We sell servo drives to builders of packaging and handling machines, and want a motor under our own name to go with them.
It is a single-axis AC servo motor with a holding brake and built-in position feedback, made for us under contract.

1. Output: 1.8 kW at the shaft. That means 11.5 N m at 1500 rpm without a break, 28.7 N m for a few seconds, and speeds up to 3000 rpm. It must do this in air of 40 °C, mounted on a 400 x 400 x 20 mm plate.
2. Supply from our drive: three-phase 400 V, 12 A continuous and 30 A peak. The brake gets 24 V ±10 % at up to 1 A. The feedback gets 5 V and talks over RS-485.
3. Mounting: 130 mm square flange, pilot 110 h7 and 6 mm high, four 9 mm holes on a 145 mm circle. The M8 screws go in from behind.
4. Shaft end: 22 h6, 47 mm usable, tip 55 mm from the mounting face, 8 x 7 x 36 mm key, M6 thread in the end. Shaft and key need protection in transit.
5. Shaft loads: 490 N across the shaft at the middle of the key, and 98 N along it either way. Calculated bearing life at 1500 rpm: 20,000 hours.
6. Holding: 10 N m with all power off.
7. Feedback: 20 bits a turn. A failed sensor must be replaceable without disturbing the shaft's bearings.
8. Protection: IP65 with our cables plugged in.
9. Room: at most 205 mm behind the mounting face, and 125 mm from the shaft's axis to the top of the receptacles. Mass at most 12 kg.
10. Cables: our plugs are MS type, shell size 20. Power, earth and brake share a nine-pin 20-18 insert; feedback uses a 17-pin 20-29.
11. Volume: 20,000 a year.

# The design

**What the 205 mm must hold**

Torque sets the rotor's volume, and the length behind the flange is where it gets tight. Bearings, brake, winding heads and sensor take about 115 mm, which leaves at most 90 mm for the iron. I choose a 79.6 mm bore and a 70 mm stack. The shear in the air gap is then 11.5 / (2π x 0.0394² x 0.07) = 17 kPa, reasonable for permanent magnets without a fan. An induction motor, at the 10 kPa I would trust in a closed body, needs about 118 mm of stack and comes to 233 mm.

The winding has twelve tooth coils for ten poles. Each coil stands only 9.2 mm beyond the stack. A distributed winding with 25 mm heads would add about 32 mm and end at 216 mm. Ten poles on twelve slots cog every 6°, so I split the magnets into two rows offset by 3°, and the main ripple cancels.

**Magnets, copper and heat**

Twenty NdFeB arcs, 3.5 mm thick, are glued on a laminated core. At 3000 rpm an 18 g magnet pulls outward with 0.018 x 0.037 x 314² = 66 N. Ten of them load the 0.3 mm glass wrap with 660 / 2π = 105 N of hoop force, about 10 MPa. The running gap is 0.5 mm.

Each coil has 30 turns of 1.12 mm wire, four coils to a phase. I estimate 9 A at rated torque, 24 A at peak and 240 V of back-EMF at 3000 rpm, all within the drive's 12 A, 30 A and 400 V. Hot resistance is about 0.6 ohm a phase, so copper loses 3 x 9² x 0.6 = 146 W. That is 9.1 A/mm², and the heat has to leave through the housing. Both winding heads are therefore potted in epoxy and the stack is shrunk into aluminium. I expect the copper near 115 °C and the housing near 95 °C.

The stack is 118.2 mm and its seat 118 H7. At 160 °C the housing opens by 118 x 23.4e-6 x 140 = 0.39 mm, more than the largest grip of 0.25 mm, so the stack slides in. Running heat takes back about 0.1 mm. At the loosest tolerance that leaves almost nothing, so two 4 mm pins reach into notches in the stack. At peak torque each takes 28.7 / 0.056 / 2 = 256 N.

**A body that leaves the bolts free**

A square 130 mm body would cover the mounting screws. The housing is a cross with arms 86 mm wide, which leaves 8.3 mm from each hole's axis to the nearest arm, enough for an M8 washer. It is extruded 6063. A die casting with 1.5° of draft would gain 2.9 mm a side over its 109 mm. The section is constant, so everything else is bored, drilled or milled.

The flange, rear shield, encoder cover, connector block and bearing retainer change section along their depth, so at 20,000 a year they are A380 die castings. They get draft, and 0.3 to 0.5 mm of stock where they are turned or faced. The flange's neck keeps only 1.8 mm of wall beside its M6 holes. I accept that because the spigot takes the side load.

**Shaft and bearings**

The front bearing is a 6205, fixed between the flange's shoulder and a screwed retainer. The rear one is a 6204 that floats against a wave washer of about 130 N. Their centres are 128 mm apart and the load acts 43.5 mm ahead of the front one. The front bearing carries 490 x (128 + 43.5) / 128 = 657 N and the rear 167 N. With 98 N of thrust added to the preload, the front's equivalent load is 0.56 x 657 + 2 x 228 = 824 N. Its life is (14,000 / 824)³ = 4,900 million turns, or 54,000 hours at 1500 rpm.

The shaft is C45. The 4 mm keyway leaves an 18 mm circle, where 28.7 N m gives 25 MPa of shear. At the keyway's inner end the side load adds 490 x 18 / 573 = 15 MPa of bending. With both trebled for the notch, they combine to √(46² + 3 x 75²) = 138 MPa, against a fatigue strength of roughly 250 MPa. Seats and the seal's track are ground; the track also needs induction hardening, which the model doesn't call for yet.

**A brake as wide as the body**

Behind the rear shield, under a 75 mm cover, a brake's mean friction radius could hardly pass 30 mm. It would need about 800 N of springs for 12 N m at a friction of 0.25. Between rotor and rear bearing it can be 112 mm across. Eight springs of 69 N press a splined phenolic disc at a mean radius of 43.4 mm. Two faces hold 2 x 0.35 x 551 x 0.0434 = 17 N m, 12 at a friction of 0.25, and 10 at 0.21. The coil gives about 370 ampere-turns when hot at 21.6 V. I estimate 850 N of pull over the new 0.2 mm gap, and release until the gap has worn to 0.33 mm.

Magnet body, hub and spacers are sintered, since their main shapes come straight from a die. The armature and fixed plate are blanked and ground flat.

**Feedback that doesn't feel the shaft grow**

A bare code disc on the motor shaft would sit about 0.3 mm from its detector, and heat moves the shaft by about 0.1 mm against the frame. So the encoder has its own two 6801 bearings, and a 0.3 mm spring plate keeps its body from turning while letting it move along the axis. The disc has 2048 lines; interpolated 512 times they give 2²⁰ steps. The unit is closed and tested before it meets the motor. Its hub reaches out through the dust cap, so it can be turned to the magnets and tightened from behind.

**Leads and seals**

Three 1 mm² phase leads and two brake leads rise through a lined window under the connector block. They are folded, so the receptacle lifts out for soldering. Earth ends on its own M4 on a bare milled pad, and the block's faced rails stand on the same pad. The five signal leads loop round the encoder, so the cover comes off before the plug. A 24 x 40 x 7 lip seal, two O-rings and flat gaskets close the body. The seal runs at 3.8 m/s at top speed.

**Order of assembly**

The motor is built round its shaft: core, magnets and brake hub first, then the flange with its bearing already clamped, because the retainer's screws end up hidden between flange and rotor. The housing with its stator is lowered over the rotor. The closed brake slides on next. It must precede the rear bearing, whose 47 mm won't pass the disc's 39 mm bore. Shield, encoder, cover and connectors follow, then the lip seal, the key and a soft cap for transit.

**Check against the brief**

1. Output: 1.8 kW is 11.5 N m at 1500 rpm. Continuous torque at 40 °C, the peak and 3000 rpm are to be tested.
2. Supply: motor currents are to be tested. The brake coil draws about 0.9 A at 26.4 V, within 1 A: met. Its release at 21.6 V when hot is to be tested. The encoder is wired for 5 V and RS-485, but its boards' circuit isn't in the model yet and has to be designed.
3. Mounting: the 130 mm flange, 110 h7 pilot and four 9 mm holes on 145 mm match, with screws reached from behind. The seal's boss stands 0.5 mm beyond the 6 mm pilot. That is open: the boss must lose 0.5 mm and its seal sit that much deeper, or the buyer must confirm a recess deeper than 6.5 mm there.
4. Shaft end: 22 h6, 47 mm usable, tip at 55 mm, key 8 x 7 x 36 mm, M6: met, capped for transit.
5. Shaft loads: met by calculation at 54,000 hours against 20,000; grease life is to be tested.
6. Holding: met on paper down to a friction of 0.21; to be tested on worn and damp linings.
7. Feedback: the disc allows 20 bits once the encoder boards' circuit interpolates it, accuracy to be tested. Replacement without touching the main bearings: met.
8. IP65: to be tested.
9. Room: 184.6 of 205 mm behind the face and 110.2 of 125 mm above the axis: met. Mass: estimated at 10 kg of the 12 allowed, to be weighed.
10. Cables: both receptacles match: met.
11. Volume: the processes suit 20,000 a year.

Some weak spots remain. No sensor watches the winding, so the drive must limit heat by its current; the buyer has yet to confirm that it does. The potted stator is replaced whole. The housing is too hot to touch at full load. Its black paint gives no hint of that, so a yellow hot-surface sign, 40 mm wide, sticks on each side; a single one would be out of sight from the other side. The data sheet must call for an open guard wherever hands can reach the motor, which may cost some continuous torque and has to be tested in place. The brake's splines leave about half a degree of play, and its rating is below the motor's own 11.5 N m. The data sheet must therefore keep hanging loads under 10 N m at the shaft, and call for a second brake or a prop wherever someone can get beneath the load. The margin under 10 N m is missing: it has to be worked out from the lining tests before release, and the model doesn't have it yet.

design.py (build123d, millimetres) builds the pieces and their assembly, and ends with product, the parts list, where each made piece names the folder of its shop programs. Its other words: bodies: what moves as one, the first standing still; joins: how the copies of a body hold; joints: a tree, each at 0 in the pose drawn; after: joints that move first; loose: taken away before the rest moves; stops: copies that meet at the end of a range; springs: their two ends; cables: drawn only; order: each copy with the way it comes from, and how far; show: about six seconds of the product at work; stands: false if it is held, hung or bolted down; mounted: what a wall, door or bench holds; in_place: wound, tied or threaded where it sits; yearly: how many are made in a year; spec: the ratings, loads, sizes and flows of such a product; drives: what moves each axis; tools: tool points with their payload; tolerances: datums, sizes and fits that matter, by piece. Part 1 of 3:

FILE: design.py
"""AC servo motor, 130 mm frame: 1.8 kW at 1500 rpm, 400 V, with holding brake and 20-bit encoder."""
import functools
import math

from build123d import *


# Round pieces are built along their own z. A station is a place on the motor's axis:
# 0 is the mounting face, and the shaft points toward the positive stations.

# Frame
FRAME = 130
AXIS_HEIGHT = FRAME / 2
ARM_WIDTH, ARM_CORNER = 86, 3.5  # the cross-shaped section leaves room for the mounting bolts
WAIST_D, WAIST_BLEND = 127, 2
TIE_AT = (37.5, 57)  # four M6 at each end, in steps of 90 degrees
TIE_THREAD, TIE_DRILLED = 18, 22
DOWEL_AT, DOWEL_D, DOWEL_LENGTH, DOWEL_SUNK = (-37.5, 57), 4, 12, 8
DOWEL_SEAT_D, DOWEL_HOLE_D, DOWEL_HOLE_DEPTH = 3.98, 4.1, 6
REGISTER_D, REGISTER_DEPTH = 119, 5.5
RING_RAMP, RING_RAMP_ANGLE = 1.5, 20  # the mouth of each register is wider than the O-ring that enters it
SPIGOT_D, SPIGOT_BORE, SPIGOT_LENGTH = 118.98, 113.6, 5.5  # H7/j6 in its register
RING_GROOVE_D, RING_GROOVE_AT, RING_GROOVE_WIDTH = 116.7, 1.8, 2
RING_BORE, RING_CORD = 116, 1.5
STOCK = 0.5  # on the faces of a casting that are machined
DRAFT, CORE_DRAFT = 1.5, 2.5  # degrees, outside and on cores
LEAD_IN = 0.5
GASKET, GASKET_GAP = 1, 0.8  # free and squeezed
BEARING_GRIP, BEARING_PLAY = 0.01, 0.02  # k5 on the shaft; a ring that floats or is glued

# Front flange: pilot 110 h7 and four 9 mm holes on a 145 mm circle, the usual mounting of a 130 mm servo frame
FLANGE_THICK, FLANGE_CORNER, FLANGE_DEPTH, FLANGE_DRAFT = 11.5, 13, 18, 1.2
PILOT_D, PILOT_HEIGHT = 110, 6
MOUNT_CIRCLE, MOUNT_D = 145, 9
TIE_SINK_D, TIE_SINK_DEPTH = 12.5, 7
CORED = (*[((side * x, y), d, depth) for side in (-1, 1)  # place, diameter and depth in each arm
           for x, y, d, depth in ((15, 60.8, 4.5, 14.5), (27.5, 58.3, 7, 15), (39.7, 48, 4, 14.5))], ((-35, 52), 4, 13), (DOWEL_AT, 4.1, 14.5))
BOLT_LAND_D, BOLT_MOAT, BOLT_MOAT_ARC = 17.5, (2.4, 3.5), 156  # a groove, wide and deep, runs round the outside of each land
PILOT_STEPS = (50.5, 44.5)  # radii at which the pilot's face steps down
HUB_STEPS = (33.5, 28.5)  # radii at which it steps up again
PILOT_FLOOR, HUB_HEIGHT, STEP_RUN = 3, 6.5, 0.8
WEB_BACK, WEB_RIBS, WEB_RIB_THICK, WEB_RIB_END = -1, 6, 3.5, -7
WEB_HAUNCH = 5  # it carries the web past the pilot's root into the wall
SEAL_BORE, SEAL_D, SEAL_WIDTH, SEAL_STOP_D, SEAL_GRIP = 24, 40, 7, 36, 0.2  # DIN 3760
SEAL_AT = HUB_HEIGHT - SEAL_WIDTH
FRONT_BEARING, FRONT_BEARING_AT = (25, 52, 15), -3  # 6205, the fixed bearing
FRONT_SHOULDER_D, FRONT_RELIEF = 46, 0.5  # the turned shoulder of the 6205's outer ring, and the cast recess within it
FRONT_BOSS_D, FRONT_BOSS_END = 58.5, -17
FACE_HOLE_CIRCLE, FACE_HOLE_ANGLES, FACE_HOLE_D = 77, (90, 210, 330), 4
FACE_HOLE_DEPTH, FACE_HOLE_BOSS_END = 6, -5.5  # blind, so that they don't pass the seal by
RETAINER_CIRCLE, RETAINER_ANGLES, RETAINER_PAD_D, RETAINER_SEAT = 77, (30, 150, 270), 9.5, -7.5
RETAINER_D, RETAINER_CUP_D, RETAINER_SEAT_D, RETAINER_BORE = 88, 60, 56, 44
RETAINER_FLANGE, RETAINER_WALL, RETAINER_FLOOR = 3.5, 2.5, 2
RETAINER_NIP = 0.2  # it meets even a ring that is 0.12 under its width before it meets its pads
RETAINER_AT = RETAINER_SEAT - RETAINER_NIP
RETAINER_DEPTH = RETAINER_AT - FRONT_BEARING_AT + FRONT_BEARING[2]

# Housing
HOUSING_LENGTH = 109
HOUSING_FRONT = -FLANGE_DEPTH
HOUSING_BACK = HOUSING_FRONT - HOUSING_LENGTH
PANEL, GROOVES, GROOVE_PITCH, GROOVE_WIDTH = 41, 3, 5.5, 3.6
GROOVE_DEPTH = 4
EXTRUDED_BORE, STATOR_SEAT_D = 116, 118
PAD, PAD_CORNER, PAD_DEPTH = (40, 56), 5, 0.3  # milled and left bare, for the connector block and the earth lug
PAD_HEIGHT = FRAME - PAD_DEPTH
WINDOW_AT, WINDOW_LENGTH, WINDOW_WIDTH, WINDOW_CORNER = -108, 25, 15, 5  # for the leads
WINDOW_LINER_AT, WINDOW_LINER_HEIGHT = AXIS_HEIGHT + EXTRUDED_BORE / 2, 7.5
EARTH_AT = (4, -11.7)  # from the middle of the connector block
LABEL, LABEL_AT, FILM = (30, 45), (-111.5, 63), 0.15
RATING_PLATE, RATING_PLATE_AT = (50, 36), -55
HOT_SIGN_D, HOT_SIGN_CORNER, HOT_SIGN_AT = 50, 2, (-65, 60)  # the circle through its corners before they are rounded; it fits the panel between the grooves

# Rear shield; its sizes count from its joint face
SHIELD_THICK, SHIELD_EDGE = 9, 1.5
BRAKE_SEAT, BRAKE_REGISTER_D = -5.5, 112.1
REAR_BEARING, REAR_BEARING_AT = (20, 47, 14), -131.5  # 6204, the floating bearing
WAVE_WASHER, WAVE_GAP, WAVE_DRAWN, WAVES = (40, 46, 0.5), 2, 2.4, 4
REAR_SEAT_END = REAR_BEARING_AT - REAR_BEARING[2] - WAVE_GAP - HOUSING_BACK
REAR_BOSS_D, REAR_BOSS_END, REAR_BOSS_BORE = 53.5, -23.5, 30
POST_SPAN, POST_D, POST_END = 60, 7, -26  # they carry the encoder's spring plate
COVER_CIRCLE, COVER_BOSS_D, COVER_BOSS_HEIGHT = 92, 8, 7.5

# Encoder cover; its sizes count from its rim
COVER_GASKET, COVER_GAP, COVER_GASKET_HOLE_D = 2, 1.6, 8.8  # free and squeezed
COVER_AT = HOUSING_BACK - SHIELD_THICK - COVER_GAP
COVER_D, COVER_LENGTH, COVER_WALL, COVER_CHAMFER = 75.4, 47, 2.2, 5
COVER_RIB_PITCH, COVER_RIB_HEIGHT, COVER_RIB_WIDTHS = 12, 1.6, (3.6, 1.8)
COVER_RIM_D, COVER_RIM_THICK = 83, 3
EAR_D, EAR_HEIGHT, EAR_SOCKET_D = 15, 9.5, 9.2
TOWER_WIDTH, TOWER_LENGTH, TOWER_TOP, TOWER_BORE = 39, 38.6, 46, 33.5  # it carries the encoder receptacle
SIGNAL_AT = -156.9

# Connector block, and the receptacles: MS3102 shell size 20, thread 1 1/4-18 UNEF
POWER_AT = -106.5
BLOCK, BLOCK_HEIGHT, BLOCK_CORNER = 39, 22, 2.5
BLOCK_FOOT, BLOCK_FOOT_THICK, BLOCK_SCREWS = 55, 3, (23, 44.5)
FLUTE_WIDTH, FLUTE_DEPTH, GUSSET = 8, 1.5, (2.5, 7, 6)
BLOCK_BORE, BLOCK_RAIL, BLOCK_GASKET_WIDTH = 33.5, 7.8, 38.6
SHELL_FLANGE, SHELL_FLANGE_THICK, SHELL_HOLES = 38.1, 2.9, 29.4
SHELL_D, SHELL_HEIGHT, SHELL_PITCH, SHELL_RIM = 31.75, 19, 25.4 / 18, 1.4
SHELL_BORE, SHELL_TAIL_D, SHELL_TAIL, SHELL_SEAT_D = 26.5, 28.5, 6, 29.5
INSERT_D, INSERT_TOP, PIN_HEIGHT, CUP_LENGTH = 24, 5, 12, 3.5
PHASE_PIN_D, PIN_D, PIN_SHOULDER = 2.4, 1.6, 0.9  # contact sizes 12 and 16
BEAD, BEAD_LENGTH = 0.5, 2  # it keeps an insulator in its shell, and a contact in its insulator
LUG_EYE, LUG_THICK, LUG_LENGTH, LUG_BARREL_D, LUG_BARREL = (4.3, 8), 0.8, 12, 3.2, 5  # DIN 46234 4-1
EARTH_WASHER, BONDING_WASHER = (4.3, 8, 0.5), (3.2, 6, 0.4)  # DIN 6798 A
BLOCK_BASE = PAD_HEIGHT + GASKET_GAP
POWER_SEAT = BLOCK_BASE + BLOCK_HEIGHT + GASKET_GAP
SIGNAL_SEAT = AXIS_HEIGHT + TOWER_TOP + GASKET_GAP

# Stator: twelve tooth coils for ten poles, all
STACK_FRONT, STACK_LENGTH, SHEET = -24, 70, 0.5
STACK_BACK, SHEETS = STACK_FRONT - STACK_LENGTH, round(STACK_LENGTH / SHEET)
TEETH, STATOR_D, STATOR_BORE = 12, 118.2, 79.6  # the housing is shrunk on at 160 C, and still grips when the motor is hot
STATOR_LIMITS = (-0.06, 0.05)  # on the outside diameter, for an H7 seat
STATOR_PIN_AT, STATOR_PIN_LENGTH, STATOR_PIN_TIP = -91, 10, 54.5  # two pins keep the stack from turning should an overload overheat the housing
STATOR_PIN_PLACES, STATOR_NOTCH, STATOR_NOTCH_FLOOR = (-15.3, 15.3), 4.1, 54.3  # each lies behind a tooth, where the yoke is deepest
TOOTH_WIDTH, TOOTH_TIP, TOOTH_ROOT, SLOT_MOUTH = 11, 41.4, 52, 3
PEG_RADII, PEG_D, PEG_HOLE_D, PEG_LENGTH = (43.5, 50.5), 2.08, 2, 3
SADDLE, SADDLE_EDGE, CHEEK, CHEEK_WIDTHS, CHEEK_HEIGHT = 3.5, 1, 1.2, (18, 26), 9.5
LINER, LINER_CUFF, LINER_FLAP = 0.3, 2.5, 9  # the paper stands out of the stack at both ends, and laps the tooth caps
COIL_END, WIRE_D, WIRE_ENDS, WIRE_PROUD = 5.7, 1.12, (49.5, 4.5), 0.5
RING_BOARD, BOARD_THICK = (82, 114), 1.6
LEAD_PADS = ((5, 53.8), (0, 54), (-5, 53.8))  # U, W, V
LEAD_D, LEAD_HOLE_D, WIRE_HOLE_D = 1.65, 1.6, 1.4
FRONT_POTTING, REAR_POTTING, POTTING_BORE, POTTING_DRAFT = (112, 10), (115.4, 12.6), 80, 0.5  # diameter and height
TOOTH_ANGLES = [360 / TEETH * (k + 0.5) for k in range(TEETH)]

POLES, MAGNET_ROWS, SKEW, MAGNET_ARC = 10, 2, 3, 30
MAGNET_BORE, MAGNET_THICK, MAGNET_LENGTH, MAGNET_GLUE, WRAP = 71, 3.5, 34.5, 0.05, 0.3
CORE_D, CORE_BORE = MAGNET_BORE - 2 * MAGNET_GLUE, 32
CORE_RIB, CORE_HOLES, CORE_HOLE_CIRCLE, CORE_HOLE_D = (3.4, 1), 5, 50, 5
END_PLATE_D, END_PLATE = 77.5, 3
ROW_LENGTH, ROW_SHEETS, ROTOR_D = STACK_LENGTH / MAGNET_ROWS, SHEETS // MAGNET_ROWS, MAGNET_BORE + 2 * MAGNET_THICK

# Brake, rated 10 N m, all
BRAKE_D, BRAKE_BORE, BRAKE_HEIGHT, AIR_GAP = 112, 48, 14.8, 0.2
COIL_GROOVE, BRAKE_COIL = (68, 97, 10.3), (68.4, 96.6, 10)  # hot and at 21.6 V, 370 ampere-turns pull 850 N, and release the brake until its gap has worn to 0.33
BRAKE_NOTCH, BRAKE_SCREW_CIRCLE = (7, 2.6), 63
SPRINGS, SPRING_CIRCLE, SPRING_POCKET_D, SPRING_POCKET = 8, 58, 7.3, 11.5
SPRING_D, SPRING_WIRE, SPRING_COILS, SPRING_FREE = 7, 1.1, 6, 17.5  # 70 N each; the brake holds 17 N m at a friction of 0.35, and 12 at 0.25
SPRING_FITTED = SPRING_POCKET + AIR_GAP
ARMATURE_THICK, PLATE_THICK, PLATE_FLAT = 4, 3, 52.5
DISC_D, LINING_BORE, DISC_THICK, DISC_RELIEF = 96.5, 77, 3, 0.4
SPACER_D, SPACER_BORE, SPACER_CIRCLE, SPACER_ANGLES, SPACER_PLAYS = 6.4, 3.2, 104, range(0, 360, 60), (0.15, 0.6)
SPACER_LENGTH = AIR_GAP + ARMATURE_THICK + DISC_THICK
SPLINES, SPLINE_ROOT_D, SPLINE_TIP_D, SPLINE_WIDTHS, SPLINE_PLAY, DISC_DRAFT = 20, 39, 44, (3.8, 2), 0.06, 0.7
HUB_AT, HUB_LENGTH, HUB_BORE, HUB_PLAY, HUB_LEAD_IN = -100, 16, 25, 0.15, 1.2
HUB_GRIP, HUB_KEYWAY = 0.03, 8.02  # H6/p6 on the shaft, and JS9 on the key
HUB_CLIP_AT = HUB_AT - HUB_LENGTH - HUB_PLAY  # a hub that is sintered long still lets its circlip in
BRAKE_BACK = HOUSING_BACK + BRAKE_SEAT
POLE_FACE = BRAKE_BACK + BRAKE_HEIGHT
ARMATURE_AT = POLE_FACE + AIR_GAP
PLATE_AT = POLE_FACE + SPACER_LENGTH

# Shaft: 22 h6 with this frame's 8 mm key (DIN 6885 form A, one size over the standard's), and an M6 in its end
SHAFT_TIP, SHAFT_D, SHAFT_USABLE = 55, 22, 47
KEY_WIDTH, KEY_HEIGHT, KEYWAY_DEPTH, KEY_LENGTH, KEY_FROM_TIP = 8, 7, 4, 36, 4
KEYWAY_WIDTH, HUB_KEY_LENGTH, TIP_THREAD, TAIL_THREAD = 7.97, 14, 20, 8  # keyways P9
CLIP_GROOVE_D, CLIP_GROOVE, CLIP_THICK = 23.9, 1.3, 1.2  # DIN 471 for 25 mm
STUB_AT, STUB_LENGTH, STUB_D = -151.5, 10.5, 8
SHAFT_STEPS = (  # diameter, and the station at which it ends
    (SHAFT_D, SHAFT_TIP - SHAFT_USABLE),
    (SEAL_BORE, 0.3),
    (FRONT_BEARING[0] + BEARING_GRIP, FRONT_BEARING_AT - FRONT_BEARING[2]),
    (31, STACK_FRONT + END_PLATE),
    (CORE_BORE + 0.04, STACK_BACK - END_PLATE),  # knurled
    (37, HUB_AT),
    (HUB_BORE + HUB_GRIP, REAR_BEARING_AT),
    (REAR_BEARING[0] + BEARING_GRIP, -146),
    (14, STUB_AT),
    (STUB_D - 0.02, STUB_AT - STUB_LENGTH))
COLLAR, GROUND_STEPS = 5, (0, 1, 2, 6, 7, 9)  # places in that list
SHAFT_CHAMFER, RELIEF_WIDTH, RELIEF_DEPTH = 0.4, 1.3, 0.2
CLIP_GROOVES = (FRONT_BEARING_AT, HUB_CLIP_AT - CLIP_GROOVE)
KEY_AT = SHAFT_TIP - KEY_FROM_TIP - KEY_LENGTH / 2
HUB_KEY_AT = HUB_AT - HUB_LENGTH / 2
KEY_ANGLE = 250

# Shaft cap
CAP_AT, CAP_WALL, CAP_BRIM_D, CAP_DRAFT = 6.8, 1.6, 43, 0.5
CAP_COLLAR_D, CAP_COLLAR, CAP_TAPER, CAP_FLARE = 28.2, 5, 5.5, 3
CAP_RIDGE, CAP_RIDGE_WIDTH = 20, 12.4
CAP_PLAY, CAP_GRIP, CAP_RIB_D, CAP_RIB_LENGTH = 0.2, 0.65, 2.2, 36  # three ribs grip the shaft, by 0.35 at their outer ends

# Encoder
SPRING_PLATE_AT, SPRING_SHEET = HOUSING_BACK + POST_END, 0.3
SPRING_RING, SPRING_EAR, SPRING_TAB, SPRING_SLOT, SPRING_SCREW_SPAN = (40, 50), (66.4, 12), (23, 8), 6, 30
ENCODER_AT = SPRING_PLATE_AT - SPRING_SHEET
ENCODER_D, ENCODER_LENGTH, ENCODER_ROOM_D, ENCODER_FOOT_D = 48, 18.2, 38, 37
ENCODER_BEARING, ENCODER_LIP, ENCODER_LIP_D, ENCODER_RELIEF = (12, 21, 5), 1, 18.5, 1.5  # 6801
ENCODER_FLOOR, ENCODER_SEAT_D = ENCODER_LIP + 2 * ENCODER_BEARING[2], ENCODER_BEARING[1] + BEARING_PLAY
ENCODER_CIRCLE, ENCODER_ANGLES = 42.6, (30, 150, 270)
ENCODER_HUB = ((ENCODER_BEARING[0] - BEARING_PLAY, 12.8), (14, 13.8), (20, 14.9), (11.96, 28))  # diameter, and where it ends; the disc runs 0.3 from the detector
HUB_SOCKET, CODE_DISC = STUB_LENGTH + 0.5, (12, 36, 1)
HUB_SCREW_SEAT, HUB_SCREW_SINK_D, HUB_SLOT = 17, 7.5, (2.5, 1.5)
EMITTER, EMITTER_LENS = (4.8, 2), (4, 1.3)  # across and high: its case, and the lens on it
DETECTOR, DETECTOR_AT, DETECTOR_THICK, DETECTOR_NOTCH = (12, 11.6), 17.1, 0.8, 12.4
TRACK_RADIUS, FLAT_LEAD_AT, BOARD_EYE_D = 15, 21, 13
MAIN_BOARD_AT = ENCODER_AT - ENCODER_LENGTH
BOARD_TOP = MAIN_BOARD_AT - BOARD_THICK
SOCKET, SOCKET_MOUTH, PLUG, PLUG_SUNK, PLUG_PITCH = (9.5, 4.1, 4.25), 22, (7.5, 5.7, 3), 3.2, 1.25  # JST GH
PLUG_GRIP = 0.04
DUST_CAP_BORE, DUST_CAP_WALL, DUST_CAP_SKIRT, DUST_CAP_ROOM = 49, 1.2, 9.5, 5
DUST_CAP_BOSS_D, DUST_CAP_WINDOW, DUST_CAP_EYE_D, DUST_CAP_DRAFT = 5, 11, 12.8, 1

# Metric screws: pitch, tap drill, clearance hole, head diameter, head height, key
METRIC = {2: (0.4, 1.6, 2.4, 3.8, 2, 1.5), 2.5: (0.45, 2.05, 2.9, 4.5, 2.5, 2), 3: (0.5, 2.5, 3.4, 5.5, 3, 2.5),
          4: (0.7, 3.3, 4.5, 7, 4, 3), 6: (1, 5, 6.6, 10, 6, 5)}
BUTTON_HEADS = {2.5: (4.7, 1.4, 1.5), 3: (5.7, 1.65, 2), 4: (7.6, 2.2, 2.5)}
SUNK_HEAD_D = 6.72  # ISO 10642 M3
# Tapped holes: thread, its depth, the drill's depth, all
BLOCK_TAP, SHELL_TAP, COVER_TAP, POST_TAP = (3, 7, 8), (3, 7.5, 9), (4, 7.5, 8.7), (3, 7, 9)
BRAKE_TAP, BOARD_TAP, SPRING_TAP, RETAINER_TAP, EARTH_TAP = (3, 7.5, 9), (2, 5.5, 7), (2.5, 6, 7.5), (4, 7.4, 8.5), (4, 10, 11.5)
TIE_TAP, TIP_TAP, TAIL_TAP = (6, TIE_THREAD, TIE_DRILLED), (6, TIP_THREAD, TIP_THREAD + 4), (4, TAIL_THREAD, TAIL_THREAD + 3)

ON_FLOOR = (Align.CENTER, Align.CENTER, Align.MIN)
HANGING = (Align.CENTER, Align.CENTER, Align.MAX)


def polar(radius, angle):
    return radius * math.cos(math.radians(angle)), radius * math.sin(math.radians(angle))


def circle_of(diameter, angles):
    return [polar(diameter / 2, a) for a in angles]


def fourfold(point):
    x, y = point
    return [(x, y), (-y, x), (-x, -y), (y, -x)]


def corners(width, height):
    return [(sx * width / 2, sy * height / 2) for sx, sy in ((1, 1), (-1, 1), (-1, -1), (1, -1))]


def lean(height, angle=DRAFT):
    return abs(height) * math.tan(math.radians(angle))


def clearance(d):
    return METRIC[d][2]


DIAGONALS = (45, 135, 225, 315)
TIE_POINTS = fourfold(TIE_AT)
MOUNT_POINTS = circle_of(MOUNT_CIRCLE, DIAGONALS)
FACE_HOLE_POINTS = circle_of(FACE_HOLE_CIRCLE, FACE_HOLE_ANGLES)
RETAINER_POINTS = circle_of(RETAINER_CIRCLE, RETAINER_ANGLES)
COVER_POINTS = circle_of(COVER_CIRCLE, DIAGONALS)
BRAKE_POINTS = circle_of(BRAKE_SCREW_CIRCLE, DIAGONALS)
SPACER_POINTS = circle_of(SPACER_CIRCLE, SPACER_ANGLES)
SPRING_POINTS = circle_of(SPRING_CIRCLE, [360 / SPRINGS * (k + 0.5) for k in range(SPRINGS)])
CORE_POINTS = circle_of(CORE_HOLE_CIRCLE, [360 / CORE_HOLES * k for k in range(CORE_HOLES)])
POST_POINTS = circle_of(POST_SPAN, (0, 180))
SPRING_SCREW_POINTS = circle_of(SPRING_SCREW_SPAN, (90, 270))
ENCODER_POINTS = circle_of(ENCODER_CIRCLE, ENCODER_ANGLES)
BLOCK_POINTS, SHELL_POINTS = corners(*BLOCK_SCREWS), corners(SHELL_HOLES, SHELL_HOLES)
WIRE_RADIUS, WIRE_SPREAD = math.hypot(*WIRE_ENDS), math.degrees(math.atan2(WIRE_ENDS[1], WIRE_ENDS[0]))
WIRE_POINTS = [polar(WIRE_RADIUS, a + side * WIRE_SPREAD) for a in TOOTH_ANGLES for side in (-1, 1)]
POWER_PINS = dict(zip("AHGFEDCB", circle_of(17, range(225, -135, -45)))) | {"I": (0, 0)}  # insert 20-18, its pins drawn evenly spaced
PHASE_PINS, SMALL_PINS = [POWER_PINS[pin] for pin in "BIF"], [POWER_PINS[pin] for pin in "ACDEGH"]
SIGNAL_PINS = [*circle_of(17.8, [180 + 360 / 11 * k for k in range(11)]), *circle_of(8.6, range(0, 360, 72)), (0, 0)]  # insert 20-29, its pins drawn evenly spaced


# ---------------------------------------------------------------- sketches and tools that several pieces share

def half_section(points, blends=()):
    """A section of (radius, z) points, to be revolved about z; blends: (radius of the blend, indices of its corners)."""
    with BuildSketch(Plane.XZ) as section:
        Polygon(*points, align=None)
        for radius, indices in blends:
            fillet([section.vertices().sort_by_distance((*points[i], 0))[0] for i in indices], radius)
    return section.sketch


def annulus(bore, outside, z=0):
    with BuildSketch(Plane.XY.offset(z)) as sketch:
        Circle(outside / 2)
        Circle(bore / 2, mode=Mode.SUBTRACT)
    return sketch.sketch


def discs(points, d, z=0):
    with BuildSketch(Plane.XY.offset(z)) as sketch:
        with Locations(*points):
            Circle(d / 2)
    return sketch.sketch


def cross(z=0):
    """The body's outline behind the flange."""
    with BuildSketch(Plane.XY.offset(z)) as sketch:
        RectangleRounded(FRAME, ARM_WIDTH, ARM_CORNER)
        RectangleRounded(ARM_WIDTH, FRAME, ARM_CORNER)
        Circle(WAIST_D / 2)
        fillet(sketch.vertices().filter_by(lambda v: abs(math.hypot(v.X, v.Y) - WAIST_D / 2) < 0.01), WAIST_BLEND)
    return sketch.sketch


@functools.cache
def tapped(d, thread, drilled):
    """A blind tapped hole with its drill point; the mouth is at z = 0."""
    core = METRIC[d][1] / 2
    with BuildPart() as hole:
        revolve(half_section([(0, 0), (d / 2, 0), (d / 2, -thread), (core, -thread), (core, -drilled), (0, -drilled - lean(core, 31))]), Axis.Z)
    return hole.part


def cast_spigot(way):
    """An end shield's spigot with its stock, on a joint face at z = 0; it points along z (way 1) or against it (-1)."""
    r, end = SPIGOT_D / 2 + STOCK, SPIGOT_LENGTH + STOCK
    points = [(0, 0), (r + 0.9, 0), (r + 0.9, STOCK), (r + lean(SPIGOT_LENGTH, 3), STOCK), (r, end), (0, end)]
    return half_section([(x, way * z) for x, z in points], [(0.6, (3,))])


def spigot_cut(way):
    """What the lathe takes from that joint face and its spigot."""
    r, groove, end = SPIGOT_D / 2, RING_GROOVE_D / 2, SPIGOT_LENGTH
    points = [(FRAME, 0), (r, 0), (r, RING_GROOVE_AT), (groove, RING_GROOVE_AT), (groove, RING_GROOVE_AT + RING_GROOVE_WIDTH),
              (r, RING_GROOVE_AT + RING_GROOVE_WIDTH), (r, end - LEAD_IN), (r - LEAD_IN, end), (SPIGOT_BORE / 2 - 1, end),
              (SPIGOT_BORE / 2 - 1, end + 1), (FRAME, end + 1)]
    return half_section([(x, way * z) for x, z in points])


# ---------------------------------------------------------------- frame

@functools.cache
def front_flange_casting():
    down, up = (PILOT_HEIGHT - PILOT_FLOOR) / 2, (HUB_HEIGHT - PILOT_FLOOR) / 2
    joint, end = -FLANGE_DEPTH - STOCK, -FLANGE_DEPTH - SPIGOT_LENGTH - STOCK
    pilot, room = PILOT_D / 2 + STOCK, SPIGOT_BORE / 2
    seal, seat, boss = SEAL_D / 2 - 0.3, FRONT_BEARING[1] / 2 - 0.3, FRONT_BOSS_D / 2
    face = [(pilot + 2, 0), (pilot + 2, STOCK), (pilot + lean(PILOT_HEIGHT, 3), STOCK), (pilot, PILOT_HEIGHT)]
    for k, r in enumerate(PILOT_STEPS):
        face += [(r, PILOT_HEIGHT - k * down), (r - STEP_RUN, PILOT_HEIGHT - (k + 1) * down)]
    for k, r in enumerate(HUB_STEPS):
        face += [(r, PILOT_FLOOR + k * up), (r - STEP_RUN, PILOT_FLOOR + (k + 1) * up)]
    face += [(0, HUB_HEIGHT), (0, 0)]
    land, shoulder, relief = FRONT_SHOULDER_D / 2, FRONT_BEARING_AT - STOCK, FRONT_BEARING_AT + FRONT_RELIEF
    inside = [(0, HUB_HEIGHT), (seal, HUB_HEIGHT), (seal - lean(SEAL_WIDTH, 3.7), SEAL_AT + STOCK),
              (SEAL_STOP_D / 2 - 0.7, SEAL_AT + STOCK), (SEAL_STOP_D / 2 - 0.3, relief),
              (land - 0.3, relief), (land + 0.3, shoulder), (seat - lean(FRONT_BEARING[2], CORE_DRAFT), shoulder),
              (seat, FRONT_BOSS_END), (boss - 1, FRONT_BOSS_END), (boss, FRONT_BOSS_END + 1), (boss + lean(FRONT_BOSS_END, CORE_DRAFT), WEB_BACK),
              (room - lean(end, 2) - WEB_HAUNCH, WEB_BACK), (room - lean(end + WEB_HAUNCH, 2), WEB_BACK - WEB_HAUNCH), (room, end), (0, end)]
    moat = CenterArc((0, 0), (BOLT_LAND_D + BOLT_MOAT[0]) / 2, -BOLT_MOAT_ARC / 2, BOLT_MOAT_ARC)
    with BuildPart() as casting:
        with BuildSketch(Plane.XY.offset(STOCK)):
            RectangleRounded(FRAME, FRAME, FLANGE_CORNER)
        extrude(amount=-FLANGE_THICK - STOCK, taper=FLANGE_DRAFT)
        extrude(cross(STOCK), amount=joint - STOCK, taper=FLANGE_DRAFT)
        revolve(Pos(0, 0, -FLANGE_DEPTH) * cast_spigot(-1), Axis.Z)
        revolve(half_section(face, [(0.6, (2, *range(4, 12)))]), Axis.Z)
        revolve(half_section(inside, [(0.6, (2, 5, 7)), (1.5, (11, 12, 13))]), Axis.Z, mode=Mode.SUBTRACT)
        # Pads for the bearing retainer, bosses behind the holes in the face, and ribs from the bearing boss to the wall
        extrude(discs(RETAINER_POINTS, RETAINER_PAD_D, WEB_BACK), amount=RETAINER_SEAT - STOCK - WEB_BACK, taper=4)
        extrude(discs(FACE_HOLE_POINTS, RETAINER_PAD_D, WEB_BACK), amount=FACE_HOLE_BOSS_END - WEB_BACK, taper=4)
        with BuildSketch(Plane.XY.offset(WEB_BACK)):
            with PolarLocations((boss + room) / 2, WEB_RIBS, RETAINER_ANGLES[0]):
                Rectangle(room - boss + 3, WEB_RIB_THICK)
        extrude(amount=WEB_RIB_END - WEB_BACK, taper=4.5)
        # Cored holes, and the sinks for the screw heads
        extrude(discs(FACE_HOLE_POINTS, FACE_HOLE_D, PILOT_FLOOR), amount=-FACE_HOLE_DEPTH, taper=4, mode=Mode.SUBTRACT)
        extrude(discs(MOUNT_POINTS, MOUNT_D, STOCK), amount=-FLANGE_THICK - STOCK, taper=3, mode=Mode.SUBTRACT)
        extrude(discs(TIE_POINTS, TIE_SINK_D, STOCK), amount=-TIE_SINK_DEPTH - STOCK, taper=3.5, mode=Mode.SUBTRACT)
        extrude(discs(TIE_POINTS, clearance(6) - 0.5, -TIE_SINK_DEPTH), amount=joint + TIE_SINK_DEPTH, taper=3, mode=Mode.SUBTRACT)
        # Holes and grooves from behind core out the heavy places; round each mounting hole stays a land of the full thickness for an M8 washer
        for point, d, depth in CORED:
            extrude(discs(fourfold(point), d, joint - 1), amount=depth, taper=3, mode=Mode.SUBTRACT)
        with BuildSketch(Plane.XY.offset(-FLANGE_THICK)):
            with PolarLocations(MOUNT_CIRCLE / 2, 4, DIAGONALS[0]):
                SlotArc(moat, BOLT_MOAT[0])
        extrude(amount=BOLT_MOAT[1], taper=5.5, mode=Mode.SUBTRACT)
    return casting.part


def make_front_flange():
    pilot, seal, seat, stop = PILOT_D / 2, SEAL_D / 2, FRONT_BEARING[1] / 2, SEAL_STOP_D / 2
    with BuildPart() as flange:
        add(front_flange_casting())
        # Mounting face and pilot
        revolve(half_section([(FRAME, 0), (pilot, 0), (pilot, PILOT_HEIGHT - LEAD_IN), (pilot - 2 * LEAD_IN, PILOT_HEIGHT + LEAD_IN), (FRAME, PILOT_HEIGHT + LEAD_IN)]), Axis.Z, mode=Mode.SUBTRACT)
        # Joint face, spigot and O-ring groove
        revolve(Pos(0, 0, -FLANGE_DEPTH) * spigot_cut(-1), Axis.Z, mode=Mode.SUBTRACT)
        # Seats of the lip seal and the bearing
        revolve(half_section([(0, HUB_HEIGHT), (seal + LEAD_IN, HUB_HEIGHT), (seal, HUB_HEIGHT - LEAD_IN), (seal, SEAL_AT), (stop, SEAL_AT),
                              (stop, FRONT_BEARING_AT), (seat, FRONT_BEARING_AT), (seat, FRONT_BOSS_END + LEAD_IN), (seat + LEAD_IN, FRONT_BOSS_END),
                              (0, FRONT_BOSS_END)]), Axis.Z, mode=Mode.SUBTRACT)
        extrude(discs(MOUNT_POINTS, MOUNT_D), amount=-FLANGE_DEPTH, mode=Mode.SUBTRACT)
        extrude(discs(TIE_POINTS, clearance(6)), amount=-FLANGE_DEPTH, mode=Mode.SUBTRACT)
        extrude(discs(RETAINER_POINTS, RETAINER_PAD_D, RETAINER_SEAT), amount=-STOCK, mode=Mode.SUBTRACT)
        with Locations(*[Location((x, y, RETAINER_SEAT), (180, 0, 0)) for x, y in RETAINER_POINTS]):
            add(tapped(*RETAINER_TAP), mode=Mode.SUBTRACT)
        extrude(discs([DOWEL_AT], DOWEL_HOLE_D, -FLANGE_DEPTH), amount=DOWEL_HOLE_DEPTH, mode=Mode.SUBTRACT)
    return flange.part


def housing_section():
    """The extruded profile: three cooling grooves above and below the panel of each side."""
    rows = [side * (PANEL / 2 + GROOVE_WIDTH / 2 + k * GROOVE_PITCH) for side in (-1, 1) for k in range(GROOVES)]
    with BuildSketch() as section:
        add(cross())
        with Locations(*[(side * FRAME / 2, y) for side in (-1, 1) for y in rows]):
            SlotOverall(2 * GROOVE_DEPTH, GROOVE_WIDTH, mode=Mode.SUBTRACT)
        fillet(section.vertices().filter_by(lambda v: abs(abs(v.X) - FRAME / 2) < 0.01 and abs(v.Y) < ARM_WIDTH / 2 - ARM_CORNER - 1), 0.4)
        Circle(EXTRUDED_BORE / 2, mode=Mode.SUBTRACT)
    return section.sketch


def housing_bore():
    """(radius, z) from the front face to the rear one: register, stator seat, its shoulder, and the rear register."""
    register, seat, raw, shoulder = REGISTER_D / 2, STATOR_SEAT_D / 2, EXTRUDED_BORE / 2, STACK_BACK - HOUSING_FRONT
    rear, mouth = REGISTER_DEPTH - HOUSING_LENGTH, register + lean(RING_RAMP, RING_RAMP_ANGLE)
    return [(mouth, 0), (register, -RING_RAMP), (register, 0.4 - REGISTER_DEPTH), (seat, -REGISTER_DEPTH - 0.6), (seat, shoulder), (raw, shoulder),
            (raw, rear + 4), (register, rear), (register, RING_RAMP - HOUSING_LENGTH), (mouth, -HOUSING_LENGTH)]


def make_housing():
    block, pad = POWER_AT - HOUSING_FRONT, PAD_HEIGHT - AXIS_HEIGHT
    with BuildPart() as housing:
        extrude(housing_section(), amount=-HOUSING_LENGTH)
        revolve(half_section([(0, 0), *housing_bore(), (0, -HOUSING_LENGTH)]), Axis.Z, mode=Mode.SUBTRACT)
        for z, turn in ((0, 0), (-HOUSING_LENGTH, 180)):
            with Locations(*[Location((x, y, z), (turn, 0, 0)) for x, y in TIE_POINTS]):
                add(tapped(*TIE_TAP), mode=Mode.SUBTRACT)
            with Locations(Location((*DOWEL_AT, z), (turn, 0, 0))):
                Cylinder(DOWEL_SEAT_D / 2, DOWEL_SUNK + 1, align=HANGING, mode=Mode.SUBTRACT)
        # Under the connector block: its pad, the window for the leads, four M3, the earth screw's thread and the stator's pins
        with BuildSketch(Plane.ZX.offset(pad)):
            with Locations((block, 0)):
                RectangleRounded(*PAD, PAD_CORNER)
        extrude(amount=PAD_DEPTH, mode=Mode.SUBTRACT)
        with BuildSketch(Plane.ZX.offset(FRAME / 2)):
            with Locations((WINDOW_AT - HOUSING_FRONT, 0)):
                RectangleRounded(WINDOW_LENGTH, WINDOW_WIDTH, WINDOW_CORNER)
        extrude(amount=-FRAME / 8, mode=Mode.SUBTRACT)
        with Locations(*[Location((across, pad, block + along), (-90, 0, 0)) for along, across in BLOCK_POINTS]):
            add(tapped(*BLOCK_TAP), mode=Mode.SUBTRACT)
        with Locations(Location((EARTH_AT[1], pad, block + EARTH_AT[0]), (-90, 0, 0))):
            add(tapped(*EARTH_TAP), mode=Mode.SUBTRACT)
        with Locations(*[Location((across, pad, STATOR_PIN_AT - HOUSING_FRONT), (-90, 0, 0)) for across in STATOR_PIN_PLACES]):
            Cylinder(DOWEL_SEAT_D / 2, STATOR_PIN_LENGTH, align=HANGING, mode=Mode.SUBTRACT)
    return housing.part


@functools.cache
def rear_shield_casting():
    back, top, room = -SHIELD_THICK, SPIGOT_LENGTH + STOCK, SPIGOT_BORE / 2
    boss, seat, register = REAR_BOSS_D / 2, REAR_BEARING[1] / 2 - 0.3, BRAKE_REGISTER_D / 2 - STOCK
    floor, bottom = BRAKE_SEAT + STOCK, REAR_SEAT_END + STOCK
    inside = [(0, top), (room, top), (register, floor),
              (seat, floor), (seat - lean(bottom - floor, CORE_DRAFT), bottom), (REAR_BOSS_BORE / 2, bottom), (REAR_BOSS_BORE / 2 - 0.4, REAR_BOSS_END), (0, REAR_BOSS_END)]
    with BuildPart() as casting:
        extrude(cross(STOCK), amount=back - STOCK, taper=DRAFT)
        fillet(casting.edges().group_by(Axis.Z)[0], SHIELD_EDGE)
        revolve(cast_spigot(1), Axis.Z)
        # Bearing boss, the posts of the spring plate and the cover's bosses
        revolve(half_section([(0, back), (boss + 1.5, back), (boss + lean(REAR_BOSS_END - back), back - 1.1), (boss, REAR_BOSS_END), (0, REAR_BOSS_END)], [(1.5, (3,))]), Axis.Z)
        extrude(discs(POST_POINTS, POST_D + 2 * lean(POST_END - back), back), amount=POST_END - back, taper=DRAFT)
        with BuildSketch(Plane.XY.offset(back)):
            Rectangle(POST_SPAN, POST_D - 1)
        extrude(amount=REAR_BOSS_END - back + 2, taper=DRAFT)
        extrude(discs(COVER_POINTS, COVER_BOSS_D + 2 * lean(COVER_BOSS_HEIGHT, 2), back), amount=-COVER_BOSS_HEIGHT, taper=2)
        revolve(half_section(inside, [(0.8, (2,)), (0.6, (4,))]), Axis.Z, mode=Mode.SUBTRACT)
    return casting.part


def make_rear_shield():
    seat, register = (REAR_BEARING[1] + BEARING_PLAY) / 2, BRAKE_REGISTER_D / 2
    with BuildPart() as shield:
        add(rear_shield_casting())
        revolve(spigot_cut(1), Axis.Z, mode=Mode.SUBTRACT)
        # Seats of the brake and the bearing; the cast cone leads the brake into its register
        revolve(half_section([(0, SPIGOT_LENGTH), (register, SPIGOT_LENGTH), (register, BRAKE_SEAT),
                              (seat + LEAD_IN, BRAKE_SEAT), (seat, BRAKE_SEAT - LEAD_IN), (seat, REAR_SEAT_END), (0, REAR_SEAT_END)]), Axis.Z, mode=Mode.SUBTRACT)
        for points, d in ((TIE_POINTS, clearance(6)), (BRAKE_POINTS, clearance(3)), ([DOWEL_AT], DOWEL_HOLE_D)):
            extrude(discs(points, d), amount=-SHIELD_THICK, mode=Mode.SUBTRACT)
        with Locations(*[Location((x, y, -SHIELD_THICK - COVER_BOSS_HEIGHT), (180, 0, 0)) for x, y in COVER_POINTS]):
            add(tapped(*COVER_TAP), mode=Mode.SUBTRACT)
        with Locations(*[Location((x, y, POST_END), (180, 0, 0)) for x, y in POST_POINTS]):
            add(tapped(*POST_TAP), mode=Mode.SUBTRACT)
    return shield.part


def cover_room():
    """The room inside the encoder cover, as a half section."""
    r, end = COVER_D / 2 - COVER_WALL, COVER_WALL - COVER_LENGTH
    knee = end + COVER_CHAMFER - 1
    return half_section([(0, 0), (r, 0), (r - lean(knee), knee), (r - lean(knee) - COVER_CHAMFER + 1, end), (0, end)], [(2, (2, 3))])


def tower_bore():
    """The way from the cover's room to its receptacle."""
    with BuildPart() as bore:
        with BuildSketch(Plane.ZX.offset(TOWER_TOP)):
            with Locations((SIGNAL_AT - COVER_AT, 0)):
                Circle(TOWER_BORE / 2)
        extrude(amount=-TOWER_TOP / 2, taper=CORE_DRAFT)
    return bore.part


@functools.cache
def encoder_cover_casting():
    r, knee = COVER_D / 2, COVER_CHAMFER - COVER_LENGTH
    with BuildPart() as rib:
        for z, width in zip((0, knee), COVER_RIB_WIDTHS):
            with BuildSketch(Plane.XY.offset(z)):
                with Locations((r - lean(z) + COVER_RIB_HEIGHT / 2 - 0.5, 0)):
                    Trapezoid(width, COVER_RIB_HEIGHT + 1, 85, rotation=-90)
        loft()
    with BuildPart() as casting:
        revolve(half_section([(0, 0), (r, 0), (r - lean(knee), knee), (r - lean(knee) - COVER_CHAMFER, -COVER_LENGTH), (0, -COVER_LENGTH)]), Axis.Z)
        with Locations(*[Rot(0, 0, a) for a in range(-90 - 11 * COVER_RIB_PITCH, 50, COVER_RIB_PITCH)]):
            add(rib.part)
        # Rim, ears and the receptacle's tower
        extrude(discs([(0, 0)], COVER_RIM_D), amount=-COVER_RIM_THICK, taper=3)
        extrude(discs(COVER_POINTS, EAR_D), amount=-EAR_HEIGHT, taper=2)
        with BuildSketch():
            with PolarLocations((r + COVER_CIRCLE / 2) / 2 - 2, 4, DIAGONALS[0]):
                Rectangle(COVER_CIRCLE / 2 - r, EAR_D - 4)
        extrude(amount=1 - EAR_HEIGHT, taper=2)
        with BuildSketch(Plane.ZX.offset(TOWER_TOP)):
            wide, narrow = (TOWER_WIDTH + lean(TOWER_LENGTH)) / 2, (TOWER_WIDTH - lean(TOWER_LENGTH)) / 2
            Polygon((0, wide), (-TOWER_LENGTH, narrow), (-TOWER_LENGTH, -narrow), (0, -wide), align=None)
            fillet(vertices().group_by(Axis.X)[0], BLOCK_CORNER)
        extrude(amount=-TOWER_TOP / 2 - 4)
        revolve(cover_room(), Axis.Z, mode=Mode.SUBTRACT)
        add(tower_bore(), mode=Mode.SUBTRACT)
        # Each ear sits on a boss of the rear shield, which locates the cover and limits the gasket's squeeze
        extrude(discs(COVER_POINTS, EAR_SOCKET_D), amount=COVER_GAP - COVER_BOSS_HEIGHT, taper=3.5, mode=Mode.SUBTRACT)
        extrude(discs(COVER_POINTS, clearance(4) + 0.6, COVER_GAP - COVER_BOSS_HEIGHT), amount=-EAR_HEIGHT, taper=4.5, mode=Mode.SUBTRACT)
    return casting.part


def make_encoder_cover():
    with BuildPart() as cover:
        add(encoder_cover_casting())
        with Locations(*[Location((across, TOWER_TOP, SIGNAL_AT - COVER_AT + along), (-90, 0, 0)) for along, across in SHELL_POINTS]):
            add(tapped(*SHELL_TAP), mode=Mode.SUBTRACT)
    return cover.part


@functools.cache
def connector_block_casting():
    thick, run, rise = GUSSET
    with BuildPart() as casting:
        with BuildSketch():
            RectangleRounded(BLOCK, BLOCK, BLOCK_CORNER)
        extrude(amount=BLOCK_HEIGHT, taper=1.1)
        # Flutes let the key reach the screws in the foot
        for z, width, depth in ((BLOCK_FOOT_THICK, FLUTE_WIDTH - 1, FLUTE_DEPTH), (BLOCK_HEIGHT, FLUTE_WIDTH, FLUTE_DEPTH + 0.5)):
            with BuildSketch(Plane.XY.offset(z)):
                with Locations((BLOCK_SCREWS[0] / 2, BLOCK / 2)):
                    RectangleRounded(width, 2 * depth, 1)
        flute = loft(mode=Mode.PRIVATE)
        for flip in (Pos(0, 0), Pos(-BLOCK_SCREWS[0], 0), Rot(0, 0, 180), Rot(0, 0, 180) * Pos(-BLOCK_SCREWS[0], 0)):
            add(flip * flute, mode=Mode.SUBTRACT)
        with BuildSketch():
            RectangleRounded(BLOCK, BLOCK_FOOT, BLOCK_CORNER + 1)
        extrude(amount=BLOCK_FOOT_THICK, taper=1.1)
        # Two rails under the screws stand on the housing's pad, and limit the gasket's squeeze
        with BuildSketch():
            RectangleRounded(BLOCK, BLOCK_FOOT, BLOCK_CORNER + 1)
            Rectangle(BLOCK, BLOCK_FOOT - 2 * BLOCK_RAIL, mode=Mode.SUBTRACT)
        extrude(amount=-GASKET_GAP - STOCK, taper=5)
        for z, width, reach in ((BLOCK_FOOT_THICK, thick, run), (BLOCK_FOOT_THICK + rise, thick - 0.6, 0)):
            with BuildSketch(Plane.XY.offset(z)):
                Rectangle(width, BLOCK + 2 * reach)
        loft()
        extrude(discs([(0, 0)], BLOCK_BORE), amount=BLOCK_HEIGHT, taper=CORE_DRAFT, mode=Mode.SUBTRACT)
    return casting.part


def make_connector_block():
    with BuildPart() as block:
        add(connector_block_casting())
        split(bisect_by=Plane.XY.offset(-GASKET_GAP))  # the rails are faced and left bare, and earth the block
        extrude(discs(BLOCK_POINTS, clearance(3), BLOCK_FOOT_THICK), amount=-BLOCK_FOOT_THICK - GASKET_GAP, mode=Mode.SUBTRACT)
        with Locations(*[(x, y, BLOCK_HEIGHT) for x, y in SHELL_POINTS]):
            add(tapped(*SHELL_TAP), mode=Mode.SUBTRACT)
    return block.part


@functools.cache
def bearing_retainer_casting():
    rim, cup, bore, top = RETAINER_D / 2 + STOCK, RETAINER_CUP_D / 2, RETAINER_BORE / 2, RETAINER_DEPTH + RETAINER_FLOOR
    floor, wall = RETAINER_DEPTH - STOCK, cup + RETAINER_WALL
    points = [(rim, -STOCK), (cup + lean(RETAINER_DEPTH, 3.2), -STOCK), (cup, floor), (bore + 0.3, floor), (bore, top), (wall, top),
              (wall + lean(top - RETAINER_FLANGE, 2), RETAINER_FLANGE), (rim - 0.2, RETAINER_FLANGE)]
    with BuildPart() as casting:
        revolve(half_section(points, [(1, (2, 6)), (1.5, (5,))]), Axis.Z)
        extrude(discs(RETAINER_POINTS, clearance(4) + 0.7, -STOCK), amount=RETAINER_FLANGE + STOCK, taper=5, mode=Mode.SUBTRACT)
    return casting.part


def make_bearing_retainer():
    """A cup whose floor clamps the front bearing's outer ring; floor and flange are faced together"""
    with BuildPart() as retainer:
        add(bearing_retainer_casting())
        extrude(discs([(0, 0)], RETAINER_D), amount=RETAINER_DEPTH + RETAINER_FLOOR, mode=Mode.INTERSECT)
        extrude(discs([(0, 0)], RETAINER_SEAT_D), amount=RETAINER_DEPTH, mode=Mode.SUBTRACT)
    return retainer.part


def make_block_gasket():
    with BuildPart() as gasket:
        with BuildSketch():
            RectangleRounded(BLOCK, BLOCK_GASKET_WIDTH, 1)
            Circle(BLOCK_BORE / 2, mode=Mode.SUBTRACT)
        extrude(amount=GASKET)
    return gasket.part

def make_cover_gasket():
    with BuildPart() as gasket:
        with BuildSketch() as outline:
            Circle(COVER_RIM_D / 2)
            add(discs(COVER_POINTS, EAR_D))
            with Locations((0, TOWER_TOP / 2)):
                Rectangle(TOWER_WIDTH, TOWER_TOP)
            fillet(outline.vertices().filter_by(lambda v: abs(math.hypot(v.X, v.Y) - COVER_RIM_D / 2) < 0.01 or v.Y > TOWER_TOP - 0.01), 1)
            Circle(COVER_D / 2 - COVER_WALL, mode=Mode.SUBTRACT)
            add(discs(COVER_POINTS, COVER_GASKET_HOLE_D), mode=Mode.SUBTRACT)
        extrude(amount=COVER_GASKET)
    return gasket.part


def make_label(size=LABEL):
    with BuildPart() as label:
        with BuildSketch():
            RectangleRounded(*size, 0.5)
        extrude(amount=FILM)
    return label.part


def make_rating_plate():
    return make_label(RATING_PLATE)


@functools.cache
def make_hot_surface_sign():
    """A warning triangle; one on each side of the housing, which runs near 95 C"""
    with BuildPart() as sign:
        with BuildSketch():
            Polygon(*circle_of(HOT_SIGN_D, (90, 210, 330)), align=None)
            fillet(vertices(), HOT_SIGN_CORNER)
        extrude(amount=FILM)
    return sign.part


# ---------------------------------------------------------------- stator

def slot_half(inset=0):
    """Half a slot beside the tooth that lies along x, from the slot's mouth round to its middle at the yoke."""
    slope, wide = math.tan(math.pi / TEETH), 1 / math.cos(math.pi / TEETH)
    tip, root, flank = TOOTH_TIP + inset, TOOTH_ROOT - inset, TOOTH_WIDTH / 2 + inset
    return [(tip, tip * slope - SLOT_MOUTH / 2 * wide), (tip, flank), (root, flank), (root, root * slope)]


def slot_outline(inset=0):
    """A whole slot's wall, with the slot's middle along x."""
    half = [polar(math.hypot(x, y), math.degrees(math.atan2(y, x)) - 180 / TEETH) for x, y in slot_half(inset)]
    return half + [(x, -y) for x, y in half[-2::-1]]


def make_stator_lamination():
    wall, open_to = slot_outline(), STATOR_BORE / 2 - 2
    with BuildSketch() as slot:
        Polygon((open_to, -SLOT_MOUTH / 2), *wall, (open_to, SLOT_MOUTH / 2), align=None)
        fillet([slot.vertices().sort_by_distance((*wall[i], 0))[0] for i in (1, 2, 4, 5)], 0.3)
    with BuildPart() as lamination:
        with BuildSketch():
            add(annulus(STATOR_BORE, STATOR_D))
            with PolarLocations(0, TEETH):
                add(slot.sketch, mode=Mode.SUBTRACT)
            add(discs([polar(r, a) for r in PEG_RADII for a in TOOTH_ANGLES], PEG_HOLE_D), mode=Mode.SUBTRACT)
            with Locations(*[(across, STATOR_NOTCH_FLOOR) for across in STATOR_PIN_PLACES]):
                RectangleRounded(STATOR_NOTCH, STATOR_PIN_LENGTH, 0.3, align=(Align.CENTER, Align.MIN), mode=Mode.SUBTRACT)
        extrude(amount=SHEET)
    return lamination.part


@functools.cache
def make_slot_liner():
    """Its two long edges are folded back over the coils: they line the needle's lane and part the phases"""
    outer, inner, lane = slot_outline(), slot_outline(LINER), SLOT_MOUTH / 2
    (fold, _), (knee, _) = outer[0], inner[0]
    flap = [(fold, lane - LINER), (knee + LINER_FLAP, lane - LINER), (knee + LINER_FLAP, lane)]
    with BuildPart() as liner:
        with BuildSketch() as section:
            Polygon(*outer, *flap, *inner[::-1], *[(x, -y) for x, y in flap[::-1]], align=None)
            fillet([section.vertices().sort_by_distance((*outer[i], 0))[0] for i in (1, 2, 4, 5)], 0.3)
        extrude(amount=STACK_LENGTH + 2 * LINER_CUFF)
    return liner.part


def make_window_liner():
    """It keeps the leads off the edges of the housing's window"""
    with BuildPart() as liner:
        with BuildSketch():
            RectangleRounded(WINDOW_LENGTH, WINDOW_WIDTH, WINDOW_CORNER)
            offset(amount=-LINER, mode=Mode.SUBTRACT)
        extrude(amount=WINDOW_LINER_HEIGHT)
    return liner.part


@functools.cache
def make_tooth_cap():
    """The rounded end of a tooth, with two cheeks that keep the coil; two pegs, pressed into the stack, hold it and keep it from turning"""
    with BuildPart() as cap:
        with BuildSketch(Plane.YZ.offset(TOOTH_TIP - CHEEK / 2)):
            Rectangle(TOOTH_WIDTH, SADDLE, align=(Align.CENTER, Align.MIN))
            fillet(vertices().group_by(Axis.Y)[-1], SADDLE_EDGE)
        extrude(amount=TOOTH_ROOT - TOOTH_TIP + CHEEK)
        with BuildSketch():
            for x, width in zip((TOOTH_TIP - CHEEK / 2, TOOTH_ROOT + CHEEK / 2), CHEEK_WIDTHS):
                with Locations((x, 0)):
                    Rectangle(CHEEK, width)
        extrude(amount=CHEEK_HEIGHT, taper=0.7)
        extrude(discs([(r, 0) for r in PEG_RADII], PEG_D), amount=-PEG_LENGTH)
        chamfer(cap.edges().group_by(Axis.Z)[0], 0.3)
    return cap.part


@functools.cache
def make_coil():
    """30 turns of 1.12 mm wire round a tooth, drawn as their envelope, with both ends standing up at the rear; the slot's mouth goes on as the needle's lane"""
    (inner, narrow), (_, flank), (outer, _), _ = slot_half(LINER)
    length = STACK_LENGTH + 2 * SADDLE
    with BuildPart() as coil:
        for x in (inner, outer):
            with BuildSketch(Plane.YZ.offset(x)):
                RectangleRounded(2 * (narrow + lean(x - inner, 180 / TEETH)), length + 2 * COIL_END, COIL_END + 1)
        loft()
        with BuildSketch(Plane.YZ.offset(inner)):
            RectangleRounded(2 * flank, length, SADDLE_EDGE)
        extrude(amount=outer - inner, mode=Mode.SUBTRACT)
        extrude(discs([WIRE_ENDS, (WIRE_ENDS[0], -WIRE_ENDS[1])], WIRE_D, -length / 2 - WIRE_PROUD), amount=SADDLE - CHEEK_HEIGHT - BOARD_THICK)
    return coil.part


@functools.cache
def make_connection_board():
    """It joins the coils to three phases and their star point"""
    with BuildPart() as board:
        with BuildSketch():
            add(annulus(*RING_BOARD))
            add(discs(WIRE_POINTS, WIRE_HOLE_D), mode=Mode.SUBTRACT)
            add(discs(LEAD_PADS, LEAD_HOLE_D), mode=Mode.SUBTRACT)
        extrude(amount=BOARD_THICK)
    return board.part


def potting(diameter, height, coil_place):
    """Resin, cast in a mould round the winding heads at one end of the stack; the same pour fills the slots and the liners' cuffs, where it isn't drawn"""
    with BuildPart() as resin:
        draft = lean(height, POTTING_DRAFT)
        revolve(half_section([(POTTING_BORE / 2, 0), (diameter / 2, 0), (diameter / 2 - draft, height), (POTTING_BORE / 2 + draft, height)]), Axis.Z)
        with BuildSketch():
            with PolarLocations(0, TEETH):
                Polygon(*slot_outline(-LINER), align=None)
        extrude(amount=LINER_CUFF, mode=Mode.SUBTRACT)
        with Locations(*[Rot(0, 0, a) for a in TOOTH_ANGLES]):
            add(make_tooth_cap(), mode=Mode.SUBTRACT)
            add(coil_place * make_coil(), mode=Mode.SUBTRACT)
    return resin.part.solids().sort_by(SortBy.VOLUME)[-1]


def make_front_potting():
    return potting(*FRONT_POTTING, Pos(0, 0, -STACK_LENGTH / 2))


def make_rear_potting():
    with BuildPart() as resin:
        add(potting(*REAR_POTTING, Pos(0, 0, -STACK_LENGTH / 2) * Rot(180, 0, 0)))
        extrude(annulus(*RING_BOARD, CHEEK_HEIGHT), amount=BOARD_THICK, mode=Mode.SUBTRACT)
        # It is cast round the three leads, and takes any pull off their solder joints
        extrude(discs(LEAD_PADS, LEAD_D + 0.15, CHEEK_HEIGHT), amount=REAR_POTTING[1], mode=Mode.SUBTRACT)
    return resin.part


# ---------------------------------------------------------------- rotor

def shaft_steps():
    """Diameter, front station and rear station of each step."""
    return [(d, front, rear) for (d, rear), front in zip(SHAFT_STEPS, (SHAFT_TIP, *(end for _, end in SHAFT_STEPS)))]


def shaft_outline(stock=0):
    """(radius, station) from the tip to the tail, with that stock on the steps that are ground."""
    points = []
    for k, (d, front, rear) in enumerate(shaft_steps()):
        r, more = d / 2, stock * (k in GROUND_STEPS)
        if k <= COLLAR and (not points or r - points[-1][0] > 2 * SHAFT_CHAMFER):
            points += [(r - SHAFT_CHAMFER, front)]
        points += [(r + more, front - SHAFT_CHAMFER - more if k <= COLLAR else front)]
        points += [(r + more, rear + SHAFT_CHAMFER + more), (r - SHAFT_CHAMFER, rear)] if k >= COLLAR else [(r + more, rear)]
    return points


def shaft_reliefs():
    """Step, floor radius and rear station of the relief at each shoulder that a wheel or a part runs up to."""
    return [(k, d / 2 - RELIEF_DEPTH, rear if k < COLLAR else front - RELIEF_WIDTH)
            for k, (d, front, rear) in enumerate(shaft_steps()) if k in (*GROUND_STEPS, COLLAR - 1)]


def make_shaft():
    tail = STUB_AT - STUB_LENGTH
    with BuildPart() as shaft:
        revolve(half_section([(0, SHAFT_TIP), *shaft_outline(), (0, tail)]), Axis.Z)
        for _, floor, z in shaft_reliefs():
            extrude(annulus(2 * floor, CORE_D, z), amount=RELIEF_WIDTH, mode=Mode.SUBTRACT)
        for z in CLIP_GROOVES:
            extrude(annulus(CLIP_GROOVE_D, CORE_BORE, z), amount=CLIP_GROOVE, mode=Mode.SUBTRACT)
        for d, z, length in ((SHAFT_D, KEY_AT, KEY_LENGTH), (HUB_BORE, HUB_KEY_AT, HUB_KEY_LENGTH)):
            with BuildSketch(Plane.YZ.offset(d / 2 - KEYWAY_DEPTH)):
                with Locations((0, z)):
                    SlotOverall(length, KEYWAY_WIDTH, rotation=90)
            extrude(amount=KEY_HEIGHT, mode=Mode.SUBTRACT)
        with Locations((0, 0, SHAFT_TIP)):
            add(tapped(*TIP_TAP), mode=Mode.SUBTRACT)
        with Locations(Location((0, 0, tail), (180, 0, 0))):
            add(tapped(*TAIL_TAP), mode=Mode.SUBTRACT)
    return shaft.part


def make_rotor_lamination():
    """Ten ribs space the magnets"""
    with BuildPart() as lamination:
        with BuildSketch():
            Circle(CORE_D / 2)
            with PolarLocations(CORE_D / 2, POLES, 180 / POLES):
                RectangleRounded(2 * CORE_RIB[1], CORE_RIB[0], 0.4)
            Circle(CORE_BORE / 2, mode=Mode.SUBTRACT)
            add(discs(CORE_POINTS, CORE_HOLE_D), mode=Mode.SUBTRACT)
        extrude(amount=SHEET)
    return lamination.part


def make_end_plate():
    """It closes the rows of magnets; its holes take the balancing putty"""
    with BuildPart() as plate:
        with BuildSketch():
            add(annulus(CORE_BORE, END_PLATE_D))
            add(discs(CORE_POINTS, CORE_HOLE_D), mode=Mode.SUBTRACT)
        extrude(amount=END_PLATE)
    return plate.part


def make_magnet():
    with BuildPart() as magnet:
        with BuildSketch():
            add(annulus(MAGNET_BORE, ROTOR_D))
            Polygon((0, 0), polar(ROTOR_D, -MAGNET_ARC / 2), polar(ROTOR_D, MAGNET_ARC / 2), align=None, mode=Mode.INTERSECT)
        extrude(amount=MAGNET_LENGTH)
    return magnet.part


def make_tube(bore, outside, length):
    with BuildPart() as tube:
        extrude(annulus(bore, outside), amount=length)
    return tube.part
